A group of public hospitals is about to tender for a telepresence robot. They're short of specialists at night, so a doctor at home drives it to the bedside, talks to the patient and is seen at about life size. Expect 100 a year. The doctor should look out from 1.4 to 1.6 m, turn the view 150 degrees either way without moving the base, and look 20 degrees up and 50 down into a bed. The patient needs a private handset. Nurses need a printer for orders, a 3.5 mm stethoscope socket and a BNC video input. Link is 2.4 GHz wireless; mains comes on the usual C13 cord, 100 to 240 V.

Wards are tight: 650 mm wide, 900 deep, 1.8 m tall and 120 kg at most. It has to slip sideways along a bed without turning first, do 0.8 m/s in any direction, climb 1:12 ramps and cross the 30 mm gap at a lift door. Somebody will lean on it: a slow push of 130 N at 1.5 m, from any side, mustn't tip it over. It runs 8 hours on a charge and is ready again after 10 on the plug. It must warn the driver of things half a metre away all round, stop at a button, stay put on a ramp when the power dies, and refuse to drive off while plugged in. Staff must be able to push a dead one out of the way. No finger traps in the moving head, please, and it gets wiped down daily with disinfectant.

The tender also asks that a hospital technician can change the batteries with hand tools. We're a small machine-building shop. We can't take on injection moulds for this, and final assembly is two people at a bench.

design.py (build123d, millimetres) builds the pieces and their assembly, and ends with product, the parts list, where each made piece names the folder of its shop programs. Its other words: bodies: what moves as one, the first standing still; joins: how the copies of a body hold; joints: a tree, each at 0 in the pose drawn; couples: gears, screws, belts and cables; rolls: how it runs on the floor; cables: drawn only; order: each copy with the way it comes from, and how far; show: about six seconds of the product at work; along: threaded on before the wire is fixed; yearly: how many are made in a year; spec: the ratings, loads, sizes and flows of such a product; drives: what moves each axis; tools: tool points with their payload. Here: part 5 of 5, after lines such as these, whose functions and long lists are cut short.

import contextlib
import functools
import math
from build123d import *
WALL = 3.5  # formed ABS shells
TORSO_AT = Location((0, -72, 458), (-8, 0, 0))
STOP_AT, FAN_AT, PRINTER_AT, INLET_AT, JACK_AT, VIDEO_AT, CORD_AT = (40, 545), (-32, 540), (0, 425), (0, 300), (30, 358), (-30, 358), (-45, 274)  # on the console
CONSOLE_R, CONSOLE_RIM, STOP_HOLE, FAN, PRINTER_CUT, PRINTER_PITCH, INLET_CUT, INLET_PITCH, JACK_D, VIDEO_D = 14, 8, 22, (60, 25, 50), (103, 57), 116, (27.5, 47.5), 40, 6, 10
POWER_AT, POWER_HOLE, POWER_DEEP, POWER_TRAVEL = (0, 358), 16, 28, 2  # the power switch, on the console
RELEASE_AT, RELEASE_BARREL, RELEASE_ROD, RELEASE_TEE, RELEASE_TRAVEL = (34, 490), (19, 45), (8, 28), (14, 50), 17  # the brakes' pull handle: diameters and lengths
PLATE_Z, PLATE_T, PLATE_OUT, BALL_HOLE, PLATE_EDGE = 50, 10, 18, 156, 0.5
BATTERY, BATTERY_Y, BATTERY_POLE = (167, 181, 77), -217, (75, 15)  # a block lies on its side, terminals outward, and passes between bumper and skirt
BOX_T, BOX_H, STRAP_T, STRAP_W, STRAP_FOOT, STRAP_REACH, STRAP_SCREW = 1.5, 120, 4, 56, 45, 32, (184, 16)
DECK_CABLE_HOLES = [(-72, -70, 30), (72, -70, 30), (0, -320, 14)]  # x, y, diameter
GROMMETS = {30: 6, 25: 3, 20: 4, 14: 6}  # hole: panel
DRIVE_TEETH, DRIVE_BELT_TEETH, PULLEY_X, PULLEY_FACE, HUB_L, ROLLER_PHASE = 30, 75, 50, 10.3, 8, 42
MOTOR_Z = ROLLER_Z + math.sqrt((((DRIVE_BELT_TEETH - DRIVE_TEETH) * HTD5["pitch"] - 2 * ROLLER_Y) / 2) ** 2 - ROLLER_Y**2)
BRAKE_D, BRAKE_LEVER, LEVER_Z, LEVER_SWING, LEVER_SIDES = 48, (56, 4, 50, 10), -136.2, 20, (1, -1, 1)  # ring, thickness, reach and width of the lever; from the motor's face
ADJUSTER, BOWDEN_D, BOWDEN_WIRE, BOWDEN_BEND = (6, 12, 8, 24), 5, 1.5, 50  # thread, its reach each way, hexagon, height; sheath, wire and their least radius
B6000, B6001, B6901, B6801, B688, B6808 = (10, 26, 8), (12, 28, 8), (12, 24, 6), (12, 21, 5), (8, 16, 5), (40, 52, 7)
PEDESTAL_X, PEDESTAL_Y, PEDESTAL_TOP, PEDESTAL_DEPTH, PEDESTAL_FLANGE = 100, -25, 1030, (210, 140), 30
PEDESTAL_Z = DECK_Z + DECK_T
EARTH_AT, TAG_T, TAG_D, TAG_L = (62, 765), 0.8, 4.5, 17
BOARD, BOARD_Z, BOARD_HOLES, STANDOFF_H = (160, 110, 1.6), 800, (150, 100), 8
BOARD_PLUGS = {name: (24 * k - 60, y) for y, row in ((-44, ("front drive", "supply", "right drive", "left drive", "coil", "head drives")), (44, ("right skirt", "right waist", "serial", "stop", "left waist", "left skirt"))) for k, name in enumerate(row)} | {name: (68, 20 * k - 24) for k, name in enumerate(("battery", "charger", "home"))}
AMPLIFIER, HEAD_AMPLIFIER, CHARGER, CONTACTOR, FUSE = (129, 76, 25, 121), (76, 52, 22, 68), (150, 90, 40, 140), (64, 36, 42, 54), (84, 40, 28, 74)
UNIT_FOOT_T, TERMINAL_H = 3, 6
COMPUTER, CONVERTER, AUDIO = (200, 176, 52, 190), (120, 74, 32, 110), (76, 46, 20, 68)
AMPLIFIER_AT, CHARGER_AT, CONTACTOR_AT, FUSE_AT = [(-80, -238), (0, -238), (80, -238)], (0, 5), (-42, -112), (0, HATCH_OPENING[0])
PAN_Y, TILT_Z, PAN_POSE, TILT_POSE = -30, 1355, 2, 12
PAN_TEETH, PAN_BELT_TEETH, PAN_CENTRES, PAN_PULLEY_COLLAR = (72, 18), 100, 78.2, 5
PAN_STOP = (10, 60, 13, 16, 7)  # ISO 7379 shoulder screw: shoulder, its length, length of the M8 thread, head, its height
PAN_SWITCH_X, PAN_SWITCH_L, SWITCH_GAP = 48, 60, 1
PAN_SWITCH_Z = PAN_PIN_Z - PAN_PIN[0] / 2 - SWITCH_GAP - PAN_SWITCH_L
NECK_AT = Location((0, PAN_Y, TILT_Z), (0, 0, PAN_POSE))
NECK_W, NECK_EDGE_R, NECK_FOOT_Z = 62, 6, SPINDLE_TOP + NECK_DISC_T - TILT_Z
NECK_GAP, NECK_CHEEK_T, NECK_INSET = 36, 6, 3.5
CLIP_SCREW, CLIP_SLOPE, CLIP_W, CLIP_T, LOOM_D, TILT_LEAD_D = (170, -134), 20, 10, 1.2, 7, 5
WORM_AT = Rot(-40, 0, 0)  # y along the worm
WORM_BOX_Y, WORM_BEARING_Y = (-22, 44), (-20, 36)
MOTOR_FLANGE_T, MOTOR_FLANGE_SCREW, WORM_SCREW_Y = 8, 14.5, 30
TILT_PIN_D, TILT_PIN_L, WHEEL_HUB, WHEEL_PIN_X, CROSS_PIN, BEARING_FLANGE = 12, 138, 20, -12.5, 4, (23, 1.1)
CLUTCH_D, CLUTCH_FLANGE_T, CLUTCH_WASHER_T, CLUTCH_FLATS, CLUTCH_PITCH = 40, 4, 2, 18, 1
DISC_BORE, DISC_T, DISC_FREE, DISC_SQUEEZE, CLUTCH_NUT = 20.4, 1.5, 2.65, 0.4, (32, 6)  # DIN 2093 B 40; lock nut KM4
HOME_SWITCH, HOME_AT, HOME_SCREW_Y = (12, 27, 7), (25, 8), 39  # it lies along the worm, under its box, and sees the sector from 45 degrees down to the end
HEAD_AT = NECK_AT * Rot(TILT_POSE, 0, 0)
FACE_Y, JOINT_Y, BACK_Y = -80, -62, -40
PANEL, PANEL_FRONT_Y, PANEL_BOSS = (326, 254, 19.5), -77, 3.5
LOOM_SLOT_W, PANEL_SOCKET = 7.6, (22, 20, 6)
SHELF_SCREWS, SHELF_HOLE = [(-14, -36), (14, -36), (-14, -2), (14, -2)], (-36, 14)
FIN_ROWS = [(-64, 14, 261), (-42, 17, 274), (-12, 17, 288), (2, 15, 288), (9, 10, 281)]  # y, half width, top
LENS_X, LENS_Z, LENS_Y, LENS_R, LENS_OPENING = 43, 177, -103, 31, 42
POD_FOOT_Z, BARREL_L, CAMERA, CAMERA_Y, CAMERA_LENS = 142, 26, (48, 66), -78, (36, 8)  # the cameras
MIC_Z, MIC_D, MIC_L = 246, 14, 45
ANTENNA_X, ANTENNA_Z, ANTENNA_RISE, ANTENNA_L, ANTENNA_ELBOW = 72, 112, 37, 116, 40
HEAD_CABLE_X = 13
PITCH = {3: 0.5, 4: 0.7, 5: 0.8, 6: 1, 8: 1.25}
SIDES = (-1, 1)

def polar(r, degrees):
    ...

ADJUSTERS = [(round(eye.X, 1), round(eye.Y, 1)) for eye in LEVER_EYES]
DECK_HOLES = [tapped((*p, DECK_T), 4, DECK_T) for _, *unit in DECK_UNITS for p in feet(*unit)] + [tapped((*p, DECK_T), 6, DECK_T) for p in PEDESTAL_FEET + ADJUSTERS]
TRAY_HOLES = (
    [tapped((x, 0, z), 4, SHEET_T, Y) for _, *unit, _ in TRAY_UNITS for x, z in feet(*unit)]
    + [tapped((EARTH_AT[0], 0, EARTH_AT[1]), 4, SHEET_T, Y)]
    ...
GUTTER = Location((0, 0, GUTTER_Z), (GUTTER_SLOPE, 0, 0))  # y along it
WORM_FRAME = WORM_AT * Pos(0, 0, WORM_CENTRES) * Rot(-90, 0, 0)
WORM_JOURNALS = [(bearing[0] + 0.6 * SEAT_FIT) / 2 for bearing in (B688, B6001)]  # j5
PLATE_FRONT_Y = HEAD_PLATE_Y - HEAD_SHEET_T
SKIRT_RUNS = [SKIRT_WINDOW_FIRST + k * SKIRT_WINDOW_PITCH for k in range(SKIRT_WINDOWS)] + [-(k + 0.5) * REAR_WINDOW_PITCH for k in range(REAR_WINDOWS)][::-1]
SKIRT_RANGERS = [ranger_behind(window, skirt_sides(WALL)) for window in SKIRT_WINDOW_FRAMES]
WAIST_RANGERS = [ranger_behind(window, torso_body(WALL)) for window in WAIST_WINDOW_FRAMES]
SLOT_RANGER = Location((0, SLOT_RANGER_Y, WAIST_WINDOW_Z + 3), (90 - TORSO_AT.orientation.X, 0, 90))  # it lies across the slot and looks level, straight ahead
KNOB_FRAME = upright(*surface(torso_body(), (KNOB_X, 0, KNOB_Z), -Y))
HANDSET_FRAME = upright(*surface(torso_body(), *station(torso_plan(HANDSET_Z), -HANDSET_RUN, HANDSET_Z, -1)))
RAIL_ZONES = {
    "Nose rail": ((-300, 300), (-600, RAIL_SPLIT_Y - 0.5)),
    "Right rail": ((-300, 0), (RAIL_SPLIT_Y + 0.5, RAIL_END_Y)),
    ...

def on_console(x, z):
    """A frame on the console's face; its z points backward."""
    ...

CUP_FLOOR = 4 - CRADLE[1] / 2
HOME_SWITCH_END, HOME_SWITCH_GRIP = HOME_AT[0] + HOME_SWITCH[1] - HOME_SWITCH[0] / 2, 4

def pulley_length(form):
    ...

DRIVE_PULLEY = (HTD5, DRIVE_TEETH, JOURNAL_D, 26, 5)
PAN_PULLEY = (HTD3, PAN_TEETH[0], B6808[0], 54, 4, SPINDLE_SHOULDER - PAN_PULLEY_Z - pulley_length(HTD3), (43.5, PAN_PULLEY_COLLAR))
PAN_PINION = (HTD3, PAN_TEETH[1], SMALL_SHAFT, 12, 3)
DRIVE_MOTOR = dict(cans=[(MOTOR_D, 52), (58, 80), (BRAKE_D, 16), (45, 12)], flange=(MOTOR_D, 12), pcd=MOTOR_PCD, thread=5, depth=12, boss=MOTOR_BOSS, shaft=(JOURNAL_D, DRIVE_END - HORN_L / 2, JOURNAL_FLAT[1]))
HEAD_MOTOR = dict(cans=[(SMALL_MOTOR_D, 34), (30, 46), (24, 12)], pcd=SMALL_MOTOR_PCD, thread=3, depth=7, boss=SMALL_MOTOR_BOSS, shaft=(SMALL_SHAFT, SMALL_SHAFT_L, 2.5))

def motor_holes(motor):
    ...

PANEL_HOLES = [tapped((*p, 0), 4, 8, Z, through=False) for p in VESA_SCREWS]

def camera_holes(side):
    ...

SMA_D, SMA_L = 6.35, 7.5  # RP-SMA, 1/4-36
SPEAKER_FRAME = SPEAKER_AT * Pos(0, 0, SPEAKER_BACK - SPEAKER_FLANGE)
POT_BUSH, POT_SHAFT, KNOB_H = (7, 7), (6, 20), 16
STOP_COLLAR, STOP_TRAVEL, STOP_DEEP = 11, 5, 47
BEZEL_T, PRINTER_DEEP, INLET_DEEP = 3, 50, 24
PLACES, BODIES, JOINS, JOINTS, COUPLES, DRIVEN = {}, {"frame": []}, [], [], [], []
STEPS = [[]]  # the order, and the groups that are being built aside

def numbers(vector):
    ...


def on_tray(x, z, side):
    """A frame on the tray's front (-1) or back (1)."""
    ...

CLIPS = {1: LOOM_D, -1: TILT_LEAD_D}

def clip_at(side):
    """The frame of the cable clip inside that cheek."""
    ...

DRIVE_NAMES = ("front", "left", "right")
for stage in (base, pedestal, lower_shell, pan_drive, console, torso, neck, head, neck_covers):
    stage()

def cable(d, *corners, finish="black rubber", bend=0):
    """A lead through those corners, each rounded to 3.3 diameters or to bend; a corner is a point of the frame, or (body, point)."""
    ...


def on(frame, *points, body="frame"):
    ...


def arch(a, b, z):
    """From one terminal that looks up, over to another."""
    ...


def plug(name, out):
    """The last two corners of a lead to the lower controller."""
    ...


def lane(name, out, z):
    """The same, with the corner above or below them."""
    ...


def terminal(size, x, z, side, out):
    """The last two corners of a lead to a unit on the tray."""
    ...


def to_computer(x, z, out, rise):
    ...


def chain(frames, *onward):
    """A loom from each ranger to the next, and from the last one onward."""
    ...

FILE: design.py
def through_clip(side):
    """The corners of a lead from the spindle, along the gutter of the neck's foot and through its clip."""
    x, rise = 3.3 * side, CLIPS[side] / 2 + CLIP_T
    gutter = on(NECK_AT * GUTTER, (x, -5, -2.5), (x, 149, -2.5), body="pan")
    return *on(NECK_AT, (x, -4, NECK_FOOT_Z - 30), body="pan"), *gutter, *on(clip_at(side), (0, -13 * side, rise), (0, 24 * side, rise), body="pan")


def pole(side, upper, end):
    """The first two corners of a lead from a battery's front (-1) or rear (1) terminal."""
    z = PLATE_Z + PLATE_T + BOX_T + BATTERY[2] + (1 if upper else -1) * (BATTERY[2] / 2 - BATTERY_POLE[1])
    return [(side * (BATTERY[0] + TERMINAL_H + out), BATTERY_Y + end * BATTERY_POLE[0], z) for out in (0, 22)]


def fuse(side, k, x):
    """The first two corners of a lead from the fuse block's side, out to that x; k counts its terminals from the front."""
    return [(side * out, FUSE_AT[1] + 10 * k - 26, PEDESTAL_Z + 12) for out in (FUSE[1] / 2, x)]


def over_deck(side, k, x, z):
    """The same, and up into a lane over the amplifiers."""
    first = fuse(side, k, x)
    return *first, (side * x, first[1][1] + 30, z)


def bowden(k, *corners):
    """A sheath from the release control to a drive's adjuster, and its wire from the handle to the brake's lever."""
    control, socket = TORSO_AT * on_console(*RELEASE_AT), polar(5.5, (60, 180, -60)[k])
    ends = on(control, (*socket, -RELEASE_BARREL[1]), (*socket, -RELEASE_BARREL[1] - 40))
    seat, eye = (*ADJUSTERS[k], PEDESTAL_Z + ADJUSTER[3]), (*ADJUSTERS[k], MOTOR_Z - RELEASE_TRAVEL / 2)
    handle = on(control, (0.5 * socket[0], 0.5 * socket[1], -RELEASE_ROD[1]), body="release")
    return [cable(BOWDEN_D, *ends, *corners, seat, bend=BOWDEN_BEND), cable(BOWDEN_WIRE, *handle, *ends, *corners, seat, [f"{DRIVE_NAMES[k]} brake", Vector(eye)], finish="steel", bend=BOWDEN_BEND)]


AMP_Z, CHARGER_Z, CONTACTOR_Z = (PEDESTAL_Z + size[2] for size in (AMPLIFIER, CHARGER, CONTACTOR))
AMP_X, POWER_Y, RED = AMPLIFIER_AT[2][0], CONTACTOR_AT[1], "red rubber"
MOTOR_RISER, FUSE_RUN, PANEL_PLUG_Y = DECK_CABLE_HOLES[1], PEDESTAL_Z + 50, PLATE_FRONT_Y - PANEL_BOSS - PANEL_SOCKET[2]
LANE_Z, SKIRT_HALF = FUSE_RUN + 18, len(SKIRT_RUNS)

CABLES = [
    # ---- 24 V
    *[cable(5, *pole(k, False, 1), *pole(k, True, 1)[::-1]) for k in SIDES],
    *[cable(5, *pole(k, False, -1), (k * 176, -324, 190), (k * 128, -368, 250), *fuse(k, 0, 82)[::-1], finish=RED) for k in SIDES],
    *[cable(5, *pole(k, True, -1), (k * 176, -310, 225), (k * 122, -356, 262), *fuse(k, 1, 80)[::-1]) for k in SIDES],
    cable(6, *over_deck(-1, 5, 41, LANE_Z), (-27, POWER_Y - 4, LANE_Z), (-27, POWER_Y - 4, CONTACTOR_Z), finish=RED),
    cable(6, *arch((-56, POWER_Y, CONTACTOR_Z), (-92, -192, AMP_Z), FUSE_RUN + 16), finish=RED),
    cable(6, *over_deck(1, 5, 41, LANE_Z), (8, -190, LANE_Z), (8, -190, AMP_Z)),
    *[cable(8, *arch((k * AMP_X, -250, AMP_Z), (k * 8, -250, AMP_Z), FUSE_RUN + 5)) for k in SIDES],
    cable(3, *over_deck(-1, 4, 48, LANE_Z), (-45, POWER_Y - 4, LANE_Z), (-45, POWER_Y - 4, CONTACTOR_Z), finish=RED),
    cable(4, *over_deck(-1, 3, 55, LANE_Z + 12), (-18, -48, LANE_Z + 12), (-18, -48, CHARGER_Z)),
    cable(4, *over_deck(1, 4, 58, LANE_Z), (50, -150, LANE_Z), (45, -66, 440), (52, -66, 585), *terminal(HEAD_AMPLIFIER, 52, 610, -1, 19)),
    cable(4, *over_deck(1, 3, 64, LANE_Z), (62, -130, LANE_Z), (62, -60, 462), (62, 26, 462), (35, 26, 400), terminal(CONVERTER, 35, 400, 1, 0)[1]),
    cable(3, *over_deck(1, 2, 70, LANE_Z), (69, -180, LANE_Z), (68, -125, 430), *lane("battery", 20, 560)),
    cable(3, *on(TORSO_AT * on_console(*POWER_AT), (0, 0, -POWER_DEEP), (0, 0, -POWER_DEEP - 14)), (-72, 62, 800), (-72, 62, 420), *terminal(CONVERTER, -20, 388, 1, 30)),
    cable(5, *terminal(HEAD_AMPLIFIER, -45, 628, -1, 20)[::-1], *terminal(HEAD_AMPLIFIER, 45, 628, -1, 20)),
    # ---- mains: live, neutral and earth to the charger; earth to the frame
    cable(6, *on(TORSO_AT * on_console(*INLET_AT), (0, 0, -INLET_DEEP), (0, 0, -INLET_DEEP - 25)), (58, 44, 670), (58, 44, 444), (10, 44, 386), (10, 44, CHARGER_Z)),
    cable(3, *on(TORSO_AT * on_console(*INLET_AT), (-8, 14, -INLET_DEEP), (-8, 14, -INLET_DEEP - 13)), (68, 68, 684), (68, 60, 520), (80, 38, 520), (80, 38, 690),
          *on(on_tray(*EARTH_AT, 1), *[(0, -TAG_L - down, TAG_D / 2 + 0.2) for down in (24, 0)]), finish="green rubber"),
    # ---- 12 V
    cable(4, *terminal(CONVERTER, 0, 410, 1, 36)[::-1], *terminal(COMPUTER, 0, 505, 1, 16)),
    cable(4, *terminal(CONVERTER, -35, 400, 1, 16)[::-1], (-62, 26, 462), (-62, -76, 462), (-36, -76, 700), *plug("supply", 41)),
    # ---- motors
    cable(7, *arch((0, DECK_CABLE_HOLES[2][1], MOTOR_Z + BRAKE_D / 2), (0, -270, AMP_Z), FUSE_RUN + 3)),
    *[cable(7, *arch((k * MOTOR_RISER[0], MOTOR_RISER[1] + 5, MOTOR_Z + 29), (k * AMP_X, -228, AMP_Z), FUSE_RUN + 43)) for k in SIDES],
    cable(5, (0, PAN_Y + PAN_CENTRES, PEDESTAL_TOP - 92), (0, PAN_Y + PAN_CENTRES, 915), (82, 20, 915), (82, -70, 915), (82, -70, 690), *terminal(HEAD_AMPLIFIER, 45, 650, -1, 23)),

    cable(TILT_LEAD_D, *terminal(HEAD_AMPLIFIER, -45, 650, -1, 23)[::-1], (-78, -70, 690), (-78, -70, 900), (-4, PAN_Y - 4, 932), (-4, PAN_Y - 4, 975),
          *through_clip(-1), *on(NECK_AT, (-9, 197, -98), body="pan"), *on(NECK_AT * WORM_FRAME, *[(-5, 0, WORM_BOX_Y[1] + MOTOR_FLANGE_T + 92 + out) for out in (30, 0)], body="pan")),
    # ---- commands, switches and rangers
    *[cable(4, (x, -212, AMP_Z), (x, -212, z), (BOARD_PLUGS[name][0], -34.6 - out, z + 60), *plug(name, out)) for name, x, z, out in (("front drive", 0, 420, 52), ("right drive", -AMP_X - 10, 412, 52), ("left drive", AMP_X + 10, 412, 52))],
    cable(3, (-37, POWER_Y + 5, CONTACTOR_Z), (-37, POWER_Y + 5, 420), *lane("coil", 62, 520)),
    cable(4, *terminal(HEAD_AMPLIFIER, 39, 610, -1, 34)[::-1], *lane("head drives", 46, 680)),
    cable(3, *on(TORSO_AT * on_console(*STOP_AT), (0, 0, -STOP_DEEP), (0, 0, -STOP_DEEP - 14)), (18, 60, 908), (12, -50, 908), *plug("stop", 15)),
    cable(3, (PAN_SWITCH_X, PAN_Y, PAN_SWITCH_Z), (PAN_SWITCH_X, PAN_Y, 960), *lane("home", 15, 900)),
    cable(3, (-10, -48, CHARGER_Z), (-10, -48, 420), (74, -65, 510), *lane("charger", 30, 720)),
    cable(2, *on(NECK_AT * WORM_AT, *[(HOME_SWITCH[2] / 2 - NECK_GAP / 2, y, z) for y, z in ((HOME_SWITCH_END, HOME_AT[1]), (65, HOME_AT[1]), (125, 19), (158, 19))], (1, 158, 26), (1, 144, 26), body="pan")),
    *[lead for name, k, frames in (("right skirt", -1, SKIRT_RANGERS[:SKIRT_HALF]), ("left skirt", 1, SKIRT_RANGERS[SKIRT_HALF:]))
      for lead in chain(frames[::-1], (k * 42, -450, 338), (k * 42, -300, 438), (k * 25, -150, 462), (k * 60, -105, 520), *plug(name, 70))],
    *[lead for name, k, frames in (("right waist", -1, WAIST_RANGERS[:3]), ("left waist", 1, [SLOT_RANGER] + WAIST_RANGERS[3:]))
      for lead in chain([TORSO_AT * frame for frame in frames[::-1]], (k * 36, -112, 700), *plug(name, 77))],
    cable(4, *plug("serial", 15)[::-1], (-12, -50, 908), (-12, 46, 908), *terminal(COMPUTER, -12, 660, 1, 16)),
    # ---- sound and the rear devices
    cable(4, *terminal(AUDIO, -20, 530, -1, 15)[::-1], (-58, -60, 466), (-58, 46, 466), *terminal(COMPUTER, -30, 505, 1, 16)),
    cable(3, *on(TORSO_AT * SPEAKER_FRAME, (0, -30, -29), (0, -60, -29)), (20, -100, 600), *terminal(AUDIO, 20, 530, -1, 30)),
    cable(3, *on(TORSO_AT * KNOB_FRAME, (0, 0, -WALL - 8.5), (0, 0, -WALL - 21)), (-74, -112, 940), (-74, -112, 760), (0, -100, 590), *terminal(AUDIO, 0, 530, -1, 30)),
    cable(3, *on(TORSO_AT * on_console(*FAN_AT), (0, -FAN[0] / 2, -21), (0, -FAN[0] / 2 - 12, -21)), *to_computer(-40, 660, 14, 915)),
    cable(4, *on(TORSO_AT * on_console(*PRINTER_AT), (22, 0, -PRINTER_DEEP), (22, 0, -PRINTER_DEEP - 17)), *terminal(COMPUTER, -26, 660, 1, 15)),
    *[cable(3, *on(TORSO_AT * on_console(*at), (0, 0, -14), (0, 0, -42)), *terminal(COMPUTER, at[0], 630, 1, 26)) for at in (JACK_AT, VIDEO_AT)],
    cable(3.5, *on(TORSO_AT * HANDSET_FRAME, (0, CUP_FLOOR, 26), (0, -105, 26)), *on(TORSO_AT * on_console(*CORD_AT), (20, 60, 40), (20, -110, 45), (-25, -110, 45), (0, 0, 45), (0, 0, 2))),
    cable(3, *on(TORSO_AT * on_console(*CORD_AT), (0, 0, -14), (0, 0, -30)), *terminal(COMPUTER, -40, 590, 1, 18)),
    # ---- brake release
    *bowden(0, (80, -92, 944), (74, -128, 520), (50, -200, 440), (*ADJUSTERS[0], 410)),
    *bowden(1, (90, -96, 932), (*ADJUSTERS[1], 600)),
    *bowden(2, (72, -92, 924), (64, -140, 620), (*ADJUSTERS[2], 480)),
    # ---- head
    cable(LOOM_D, *terminal(COMPUTER, 40, 660, 1, 25)[::-1], (40, 55, 696), (40, 10, 745), (40, 10, 860), (-50, 10, 860), (-50, 20, 780), (4, 26, 780), (4, 20, 890), (4, PAN_Y - 4, 935), (4, PAN_Y - 4, 975),
          *through_clip(1), *on(NECK_AT, (HEAD_CABLE_X, 200, -68), body="pan"), *on(NECK_AT * WORM_AT, (HEAD_CABLE_X, 152, 20), (HEAD_CABLE_X, 45, 1), body="pan"), *on(HEAD_AT, (HEAD_CABLE_X, -25, -10), (HEAD_CABLE_X, PANEL_PLUG_Y, -6), body="tilt")),
    *[cable(d, *on(HEAD_AT, (x, PANEL_PLUG_Y, 2), (x, -46.7, 2), *run, body="tilt")) for d, x, run in (
        (3, 9, [(-3.3, -46.7, 100), (-3.3, -46.7, 115), (-3.3, SHELF_HOLE[0], 142), (-3.3, SHELF_HOLE[0], LENS_Z), (CAMERA[0] / 2 - LENS_X, SHELF_HOLE[0], LENS_Z)]),
        (3, 17, [(3.3, -46.7, 100), (3.3, -46.7, 115), (3.3, SHELF_HOLE[0], 142), (3.3, SHELF_HOLE[0], LENS_Z), (LENS_X - CAMERA[0] / 2, SHELF_HOLE[0], LENS_Z)]),
        (2, 13, [(0, -46.7, 100), (0, -46.7, 115), (0, SHELF_HOLE[0], 142), (0, SHELF_HOLE[0], 170), (0, -10, 205), (0, -10, MIC_Z), (0, FIN_ROWS[0][0] + MIC_L - 2, MIC_Z)]),
        (2, 5.5, [(-14, -46.7, ANTENNA_Z), (SMA_D / 2 - ANTENNA_X, -46.7, ANTENNA_Z)]),
        (2, 20.5, [(26, -46.7, ANTENNA_Z), (ANTENNA_X - SMA_D / 2, -46.7, ANTENNA_Z)]),
    )],
]

AL, SHEET_AL, BLUE, BLACK = "aluminium 6061-T6", "aluminium 5052-H32", "#4380b4 paint", "black plastic"
MADE = {
    (AL, "aluminium"): ["Base plate", "Deck", "Deck post", "Ball housing", "Bearing plate", "Motor plate", "Guide fork", "Top plate", "Pan housing", "Neck cheek", "Worm box", "Motor flange"],
    (AL, "black anodised aluminium"): ["Head arm", "Neck foot", "Neck disc"],
    (SHEET_AL, "aluminium"): ["Rim", "Shell bracket", "Pedestal left", "Pedestal right", "Equipment tray", "Hatch frame", "Head plate", "Camera plate"],
    (SHEET_AL, BLUE): ["Hatch"],
    ("galvanised steel DX51D", "zinc steel"): ["Battery box", "Battery strap"],
    ("steel C45", "steel"): ["Pan spindle", "Pan spacer", "Worm", "Clutch hub", "Clutch washer"],
    ("steel C45", "nickel"): ["Roller cheek", "Idle journal", "Drive journal"],
    ("alloy steel 42CrMo4", "nickel"): ["Tilt pin"],
    ("stainless steel 420", "stainless steel"): ["Main roller", "End roller"],
    ("mild steel S235", "black paint"): ["Counterweight"],
    ("felt", "grey felt"): ["Wiper"],
    ("acetal (POM)", "white plastic"): ["Guide roller"],
    ("acetal (POM)", BLACK): ["Retainer ring", "Skid"],
    ("rubber EPDM", "black rubber"): ["Bumper"],
    ("ABS", BLUE): ["Band", "Rear band", "Skirt", "Torso front", "Torso back", "Shoulder cap"],
    ("ABS", "light grey plastic"): ["Slot sill"],
    ("acrylic", "#14161a plastic"): ["Waist window"],
    ("PA12", BLACK): [*RAIL_ZONES, "Waist rail", "Left chest lug", "Right chest lug", "Cap post", "Console", "Handset cradle", "Neck collar", "Neck cover left", "Neck cover right", "Neck nose", "Bezel", "Screen back", "Camera pod"],
    ("PA12", "#2c2e33 plastic"): ["Speaker ring"],
    ("FR4", "green"): ["Lower controller"],
}


def thread(d, pitch, start, end, male=False):
    return {"male": male, "d": d, "pitch": pitch, "from": numbers(start), "to": numbers(end)}


def axial(d, pitch, z0, z1, male=False):
    return thread(d, pitch, (0, 0, z0), (0, 0, z1), male)


def threads_of(holes):
    return [thread(h["d"], h["pitch"], h["at"], h["at"] + h["along"] * h["depth"]) for h in holes]


def set_screw_thread(form, teeth, bore, hub, screw, hub_length=HUB_L, collar=None):
    z = pulley_length(form) + hub_length / 2
    return [thread(screw, PITCH[screw], (hub / 2, 0, z), (bore / 2, 0, z))]


def bought(name, material, finish, grams, threads=None, **more):
    return {"bought": name, "material": material, "finish": finish, "grams": grams, **({"threads": threads} if threads else {}), **more}


DRIVE_MOTOR_NAME = "planetary gear servo motor, 60 mm square flange, 24 V 120 W, 10:1, 345 rpm, 3 N m, encoder, spring-applied brake 0.3 N m 24 V 6 W with a self-returning two-way hand release"
HEAD_MOTOR_NAMES = {
    "Pan motor": "planetary gear motor 32 mm, 24 V 20 W, 51:1, 135 rpm, 0.95 N m, encoder",
    "Tilt motor": "planetary gear motor 32 mm, 24 V 20 W, 14:1, 500 rpm, 0.3 N m, encoder",
}
POT_NAME, STOP_NAME = "volume potentiometer 50k log, M7 bush, 6 mm shaft", "latching emergency stop switch, 22 mm, mushroom head, NC contact 24 V 3 A"
POWER_NAME, RELEASE_NAME = "latching push button switch, 16 mm, on-off, 24 V 3 A", "self-returning T-handle pull control, M22, 17 stroke, for three Bowden cables"
BOUGHT = {
    **{piece: {"bought": piece} for piece in PLACES if piece.startswith(("ISO", "TAPPING", "INSERT"))},
    "ISO7380 M3x10": {"bought": "ISO7380 M3x10", "finish": "stainless steel"},
    **{f"Bearing {size} {ring}": {"bought": f"BEARING {size}"} for size in ("6001", "688") for ring in ("inner", "outer")},
    **{f"Bearing 6000 {ring}": bought("ball bearing 6000-2RS C3, 10 x 26 x 8", "steel", "steel", grams) for ring, grams in (("inner", 5), ("outer", 14))},
    **{f"Bearing 6901 {ring}": bought("ball bearing 6901-2RS C3, 12 x 24 x 6", "steel", "steel", grams) for ring, grams in (("inner", 3), ("outer", 8))},
    **{f"Bearing 6808 {ring}": bought("ball bearing 6808-2RS, 40 x 52 x 7", "steel", "steel", 16) for ring in ("inner", "outer")},
    **{f"Bearing F6801 {ring}": bought("flanged ball bearing F6801-2RS, 12 x 21 x 5", "steel", "steel", grams) for ring, grams in (("inner", 2), ("outer", 4.5))},
    "Ball": bought("cast polyurethane ball 152, 95 Shore A", "polyurethane rubber", "#30302c plastic", 2150),
    "Drive spacer": bought("aluminium spacer 15 x 8.4 x 40", "aluminium", "aluminium", 13),
    "End bush": bought("flanged wrapped composite bush 3 x 4.5 x 5, flange 7.5 x 0.75", "mild steel strip with sintered bronze and PTFE lining", "tin-plated steel", 0.5),
    "End pin": bought("hardened stainless dowel pin 3 h6 x 26, ground", "hardened stainless steel", "ground steel", 1.4),
    "Skirt washer": bought("large or penny washer ISO7093 M4, 12 x 1, zinc steel", "steel", "zinc steel", 0.8),
    "Skid washer": bought("large or penny washer ISO7093 M6, 18 x 1.6, zinc steel", "steel", "zinc steel", 2.8),
    "Cable bush": bought("plastic bush with a flange, 18 x 20 x 12", "PA6", "dark grey plastic", 1),
    "Worm wheel": bought("throated worm wheel, module 1, 50 teeth, for a 16 mm single-start worm, 10 wide, bore 20, 7 N m", "phosphor bronze", "bronze", 145),
    "Disc spring": bought("disc spring 40 x 20.4 x 1.5 of DIN 2093 series B, 2.65 high when free", "spring steel 51CrV4", "black steel", 11),
    "Clutch nut": bought("slotted lock nut KM4, M20 x 1", "steel", "steel", 21, [axial(WHEEL_HUB, CLUTCH_PITCH, 0, CLUTCH_NUT[1])]),
    "Circlip": bought("shaft circlip DIN 471 12 x 1, groove 11.5 x 1.1", "spring steel", "blackened spring steel", 0.5),
    **{f"Cable clip {d}": bought(f"nylon P-clip {d} mm, 10 wide, M4, black", "PA6", BLACK, 0.7, flexible=True) for d in CLIPS.values()},
    "Drive motor": bought(DRIVE_MOTOR_NAME, "steel", "black steel", 2450, threads_of(motor_holes(DRIVE_MOTOR))),
    "Drive motor shaft": bought(DRIVE_MOTOR_NAME, "steel", "steel", 26),
    "Brake lever": bought(DRIVE_MOTOR_NAME, "steel", "zinc steel", 28),
    "Cable adjuster": bought("Bowden cable adjuster M6 x 36", "steel", "zinc steel", 8, [axial(ADJUSTER[0], 1, -ADJUSTER[1], ADJUSTER[1], True)]),
    "Drive pulley": bought("timing pulley HTD 5M, 30 teeth, 9 mm belt, bore 10", "aluminium", "aluminium", 62, set_screw_thread(*DRIVE_PULLEY)),
    "Drive belt": bought("timing belt round-tooth 5 mm, 9 wide, endless, 375 long, 75 teeth", "rubber", "black rubber", 12, flexible=True),
    **{piece: bought(name, "steel", "black steel", 330, threads_of(motor_holes(HEAD_MOTOR))) for piece, name in HEAD_MOTOR_NAMES.items()},
    **{f"{piece} shaft": bought(name, "steel", "steel", 8) for piece, name in HEAD_MOTOR_NAMES.items()},
    "Pan pulley": bought("timing pulley HTD 3M, 72 teeth, 9 mm belt, bore 40", "aluminium", "aluminium", 110, set_screw_thread(*PAN_PULLEY)),
    "Pan pinion": bought("timing pulley HTD 3M, 18 teeth, 9 mm belt, bore 6", "aluminium", "aluminium", 9, set_screw_thread(*PAN_PINION)),
    "Pan belt": bought(f"timing belt round-tooth 3 mm, 9 wide, endless, {3 * PAN_BELT_TEETH} long, {PAN_BELT_TEETH} teeth", "rubber", "black rubber", 7, flexible=True),
    "Spindle nut": bought("thin lock nut M40 x 1.5 with a nylon locking patch", "steel", "zinc steel", 26, [axial(B6808[0], 1.5, 0, 6)]),
    "Pan stop": bought("shoulder screw ISO 7379 10 x 60, M8", "steel", "black steel", 52, [axial(8, 1.25, -PAN_STOP[2], 0, True)]),
    "Pan home switch": bought("inductive proximity switch M8 x 1, 12 V, 2 mm on steel", "stainless steel", "steel", 15, [axial(8, 1, 0, PAN_SWITCH_L, True)]),
    "Tilt home switch": bought("inductive proximity switch, block 12 x 7 x 27, 12 V, 4 mm on steel", "PBT", "grey plastic", 4),
    **{f"Grommet {d}": bought(f"rubber grommet for a {d} mm hole, {t} mm panel", "rubber", "black rubber", round(d * t / 30, 1)) for d, t in GROMMETS.items()},
    "Battery": bought("sealed lead-acid battery 12 V 22 Ah, AGM, 181 x 77 x 167", "ABS", "dark grey plastic", 6500),
    "Drive amplifier": bought("servo amplifier 24 V, 6 A, 15 A peak", "aluminium", "black paint", 280),
    "Head amplifier": bought("servo amplifier 24 V, 1.5 A, 3 A peak", "aluminium", "black paint", 110),
    "Charger": bought("medical battery charger, isolated, 100-240 V to 24 V 6 A, with drive inhibit contact", "aluminium", "aluminium", 900),
    "Contactor": bought("dc contactor 60 A, coil 12 V 4 W", "PA6", BLACK, 250),
    "Fuse block": bought("fuse block with minus bar: side terminals, two main fuses 25 A, branch fuses 10 A, 7.5 A, 5 A and 2 A", "PA6", BLACK, 130),
    "Battery pad": bought("self-adhesive EPDM foam strip 50 x 6", "foam", "black rubber", 9),
    "Earth tag": bought("crimp ring terminal M4, toothed", "copper", "tin", 1),
    "Release control": bought(RELEASE_NAME, "aluminium", "aluminium", 40, [axial(STOP_HOLE, 1.5, -13, -0.5, True)]),
    "Release handle": bought(RELEASE_NAME, "steel", "yellow plastic", 30),
    "Power switch": bought(POWER_NAME, "brass", "nickel", 18, [axial(POWER_HOLE, 1, -14, 0, True)]),
    "Power button": bought(POWER_NAME, "brass", "nickel", 4),
    "Power nut": bought("panel nut M16 x 1", "brass", "nickel", 3, [axial(POWER_HOLE, 1, 0, 3)]),
    "Computer": bought("embedded computer 12 V 35 W with disk, 802.11g radio, IEEE 1394, VGA and audio", "aluminium", "grey paint", 1700),
    "Converter": bought("dc-dc converter 24 V to 12 V, 120 W, remote on-off, short-circuit and low-voltage cut-off", "aluminium", "aluminium", 380),
    "Audio amplifier": bought("audio amplifier 12 V 10 W", "aluminium", "black paint", 90),
    "Board standoff": bought("brass board pillar M3, 8 high, with a stud", "brass", "brass", 1.8, [axial(3, 0.5, -6, 0, True), axial(3, 0.5, STANDOFF_H, STANDOFF_H - 7)]),
    "Ranger": bought("infrared distance sensor 5 V, 10 to 80 cm, analogue output, three-way socket", "ABS", BLACK, 4),
    "Speaker": bought("4 inch speech loudspeaker, 8 ohm 15 W", "steel", "black paint", 272),
    "Grille": bought("speaker grille 136, perforated steel", "steel", "#25272b paint", 90),
    "Volume control": bought(POT_NAME, "zinc steel", "zinc steel", 6.5, [axial(POT_BUSH[0], 0.75, 1, POT_BUSH[1], True)]),
    "Volume shaft": bought(POT_NAME, "aluminium", "aluminium", 1.6),
    "Volume nut": bought("panel nut M7 x 0.75", "brass", "nickel", 0.8, [axial(POT_BUSH[0], 0.75, 0, 2.5)]),
    "Volume knob": bought("push-on control knob 28 x 16, 6 mm shaft", "ABS", BLACK, 8),
    "Stop switch": bought(STOP_NAME, "PA6", "yellow plastic", 42, [axial(STOP_HOLE, 1.5, -13, -0.5, True)]),
    "Stop button": bought(STOP_NAME, "PA6", "red plastic", 14),
    "Stop nut": bought("panel nut M22 x 1.5", "PA6", "grey plastic", 4, [axial(STOP_HOLE, 1.5, 0, 6)]),
    "Fan": bought("axial fan 60 x 60 x 25, 12 V 2 W, 38 m3/h", "PBT", BLACK, 60),
    "Printer": bought("thermal panel printer 58 mm, 12 V", "ABS", "dark grey plastic", 190),
    "Mains inlet": bought("medical power entry module IEC 60320 C14 with switch and fuse, 250 V 4 A", "PA6", BLACK, 30),
    "Stethoscope jack": bought("panel jack socket 3.5 mm, M6 x 0.5", "brass", "nickel", 4, [axial(JACK_D, 0.5, -14, 0, True)]),
    "Handset jack": bought("panel jack socket 3.5 mm, four poles, M6 x 0.5", "brass", "nickel", 4, [axial(JACK_D, 0.5, -14, 0, True)]),
    "Jack nut": bought("panel nut M6 x 0.5", "brass", "nickel", 0.6, [axial(JACK_D, 0.5, 0, 2)]),
    "Video socket": bought("BNC panel socket, M10 x 0.75", "brass", "nickel", 10, [axial(VIDEO_D, 0.75, -14, 0, True)]),
    "Video nut": bought("panel nut M10 x 0.75", "brass", "nickel", 1.5, [axial(VIDEO_D, 0.75, 0, 2.5)]),
    "Handset": bought("telephone handset", "ABS", BLACK, 170),
    "Screen": bought("open-frame LCD monitor 15 inch, 12 V 15 W, VGA on a crimp header, VESA 100", "steel and glass", "#b4bcc8 plastic", 1900, threads_of(PANEL_HOLES)),
    "Zoom camera": bought("zoom camera block 10x, 12 V", "aluminium and glass", "black paint", 190, threads_of(camera_holes(-1))),
    "Wide camera": bought("wide-angle camera block, 12 V", "aluminium and glass", "black paint", 140, threads_of(camera_holes(1))),
    "Microphone": bought("directional electret microphone 14 x 45", "aluminium", "black paint", 14),
    "Antenna": bought("swivel dipole antenna 2.4 GHz on an RP-SMA bulkhead socket", "TPE", BLACK, 20, [axial(SMA_D, 0.706, -SMA_L, 0, True)]),
    "Antenna nut": bought("SMA nut 1/4-36", "brass", "brass", 0.5, [axial(SMA_D, 0.706, 0, 2)]),
}

product = {
    "name": "RP-7 remote presence robot",
    "yearly": 100,
    "pieces": {**{piece: {"folder": piece.lower().replace(" ", "_"), "material": material, "finish": finish} for (material, finish), pieces in MADE.items() for piece in pieces}, **BOUGHT},
    "bodies": BODIES,
    "joins": JOINS,
    "joints": JOINTS,
    "couples": COUPLES,
    "drives": DRIVEN,
    "rolls": {"along": numbers(Vector(polar(1, -105))), "wheels": [[f"{name} ball", f"Ball-{k}"] for k, name in enumerate(DRIVE_NAMES, 1)]},
    "tools": [{"on": "Screen-1", "at": numbers((HEAD_AT * Pos(0, FACE_Y, 0)).position), "payload_kg": 0}],
    "cables": CABLES,
    "order": STEPS[0],
    "show": [
        {"move": {"roll": 500}, "seconds": 1.5},
        {"move": {"pan": 60}, "seconds": 1},
        {"move": {"tilt": 40}, "seconds": 1},
        {"move": {"pan": -60, "tilt": -20}, "seconds": 1.5},
        {"move": {"pan": 0, "tilt": 0}, "seconds": 1},
    ],
    "spec": {"size": [590, None, 1640], "grams": 100000, "volts": 24, "watts": 100, "run_hours": 8},
}
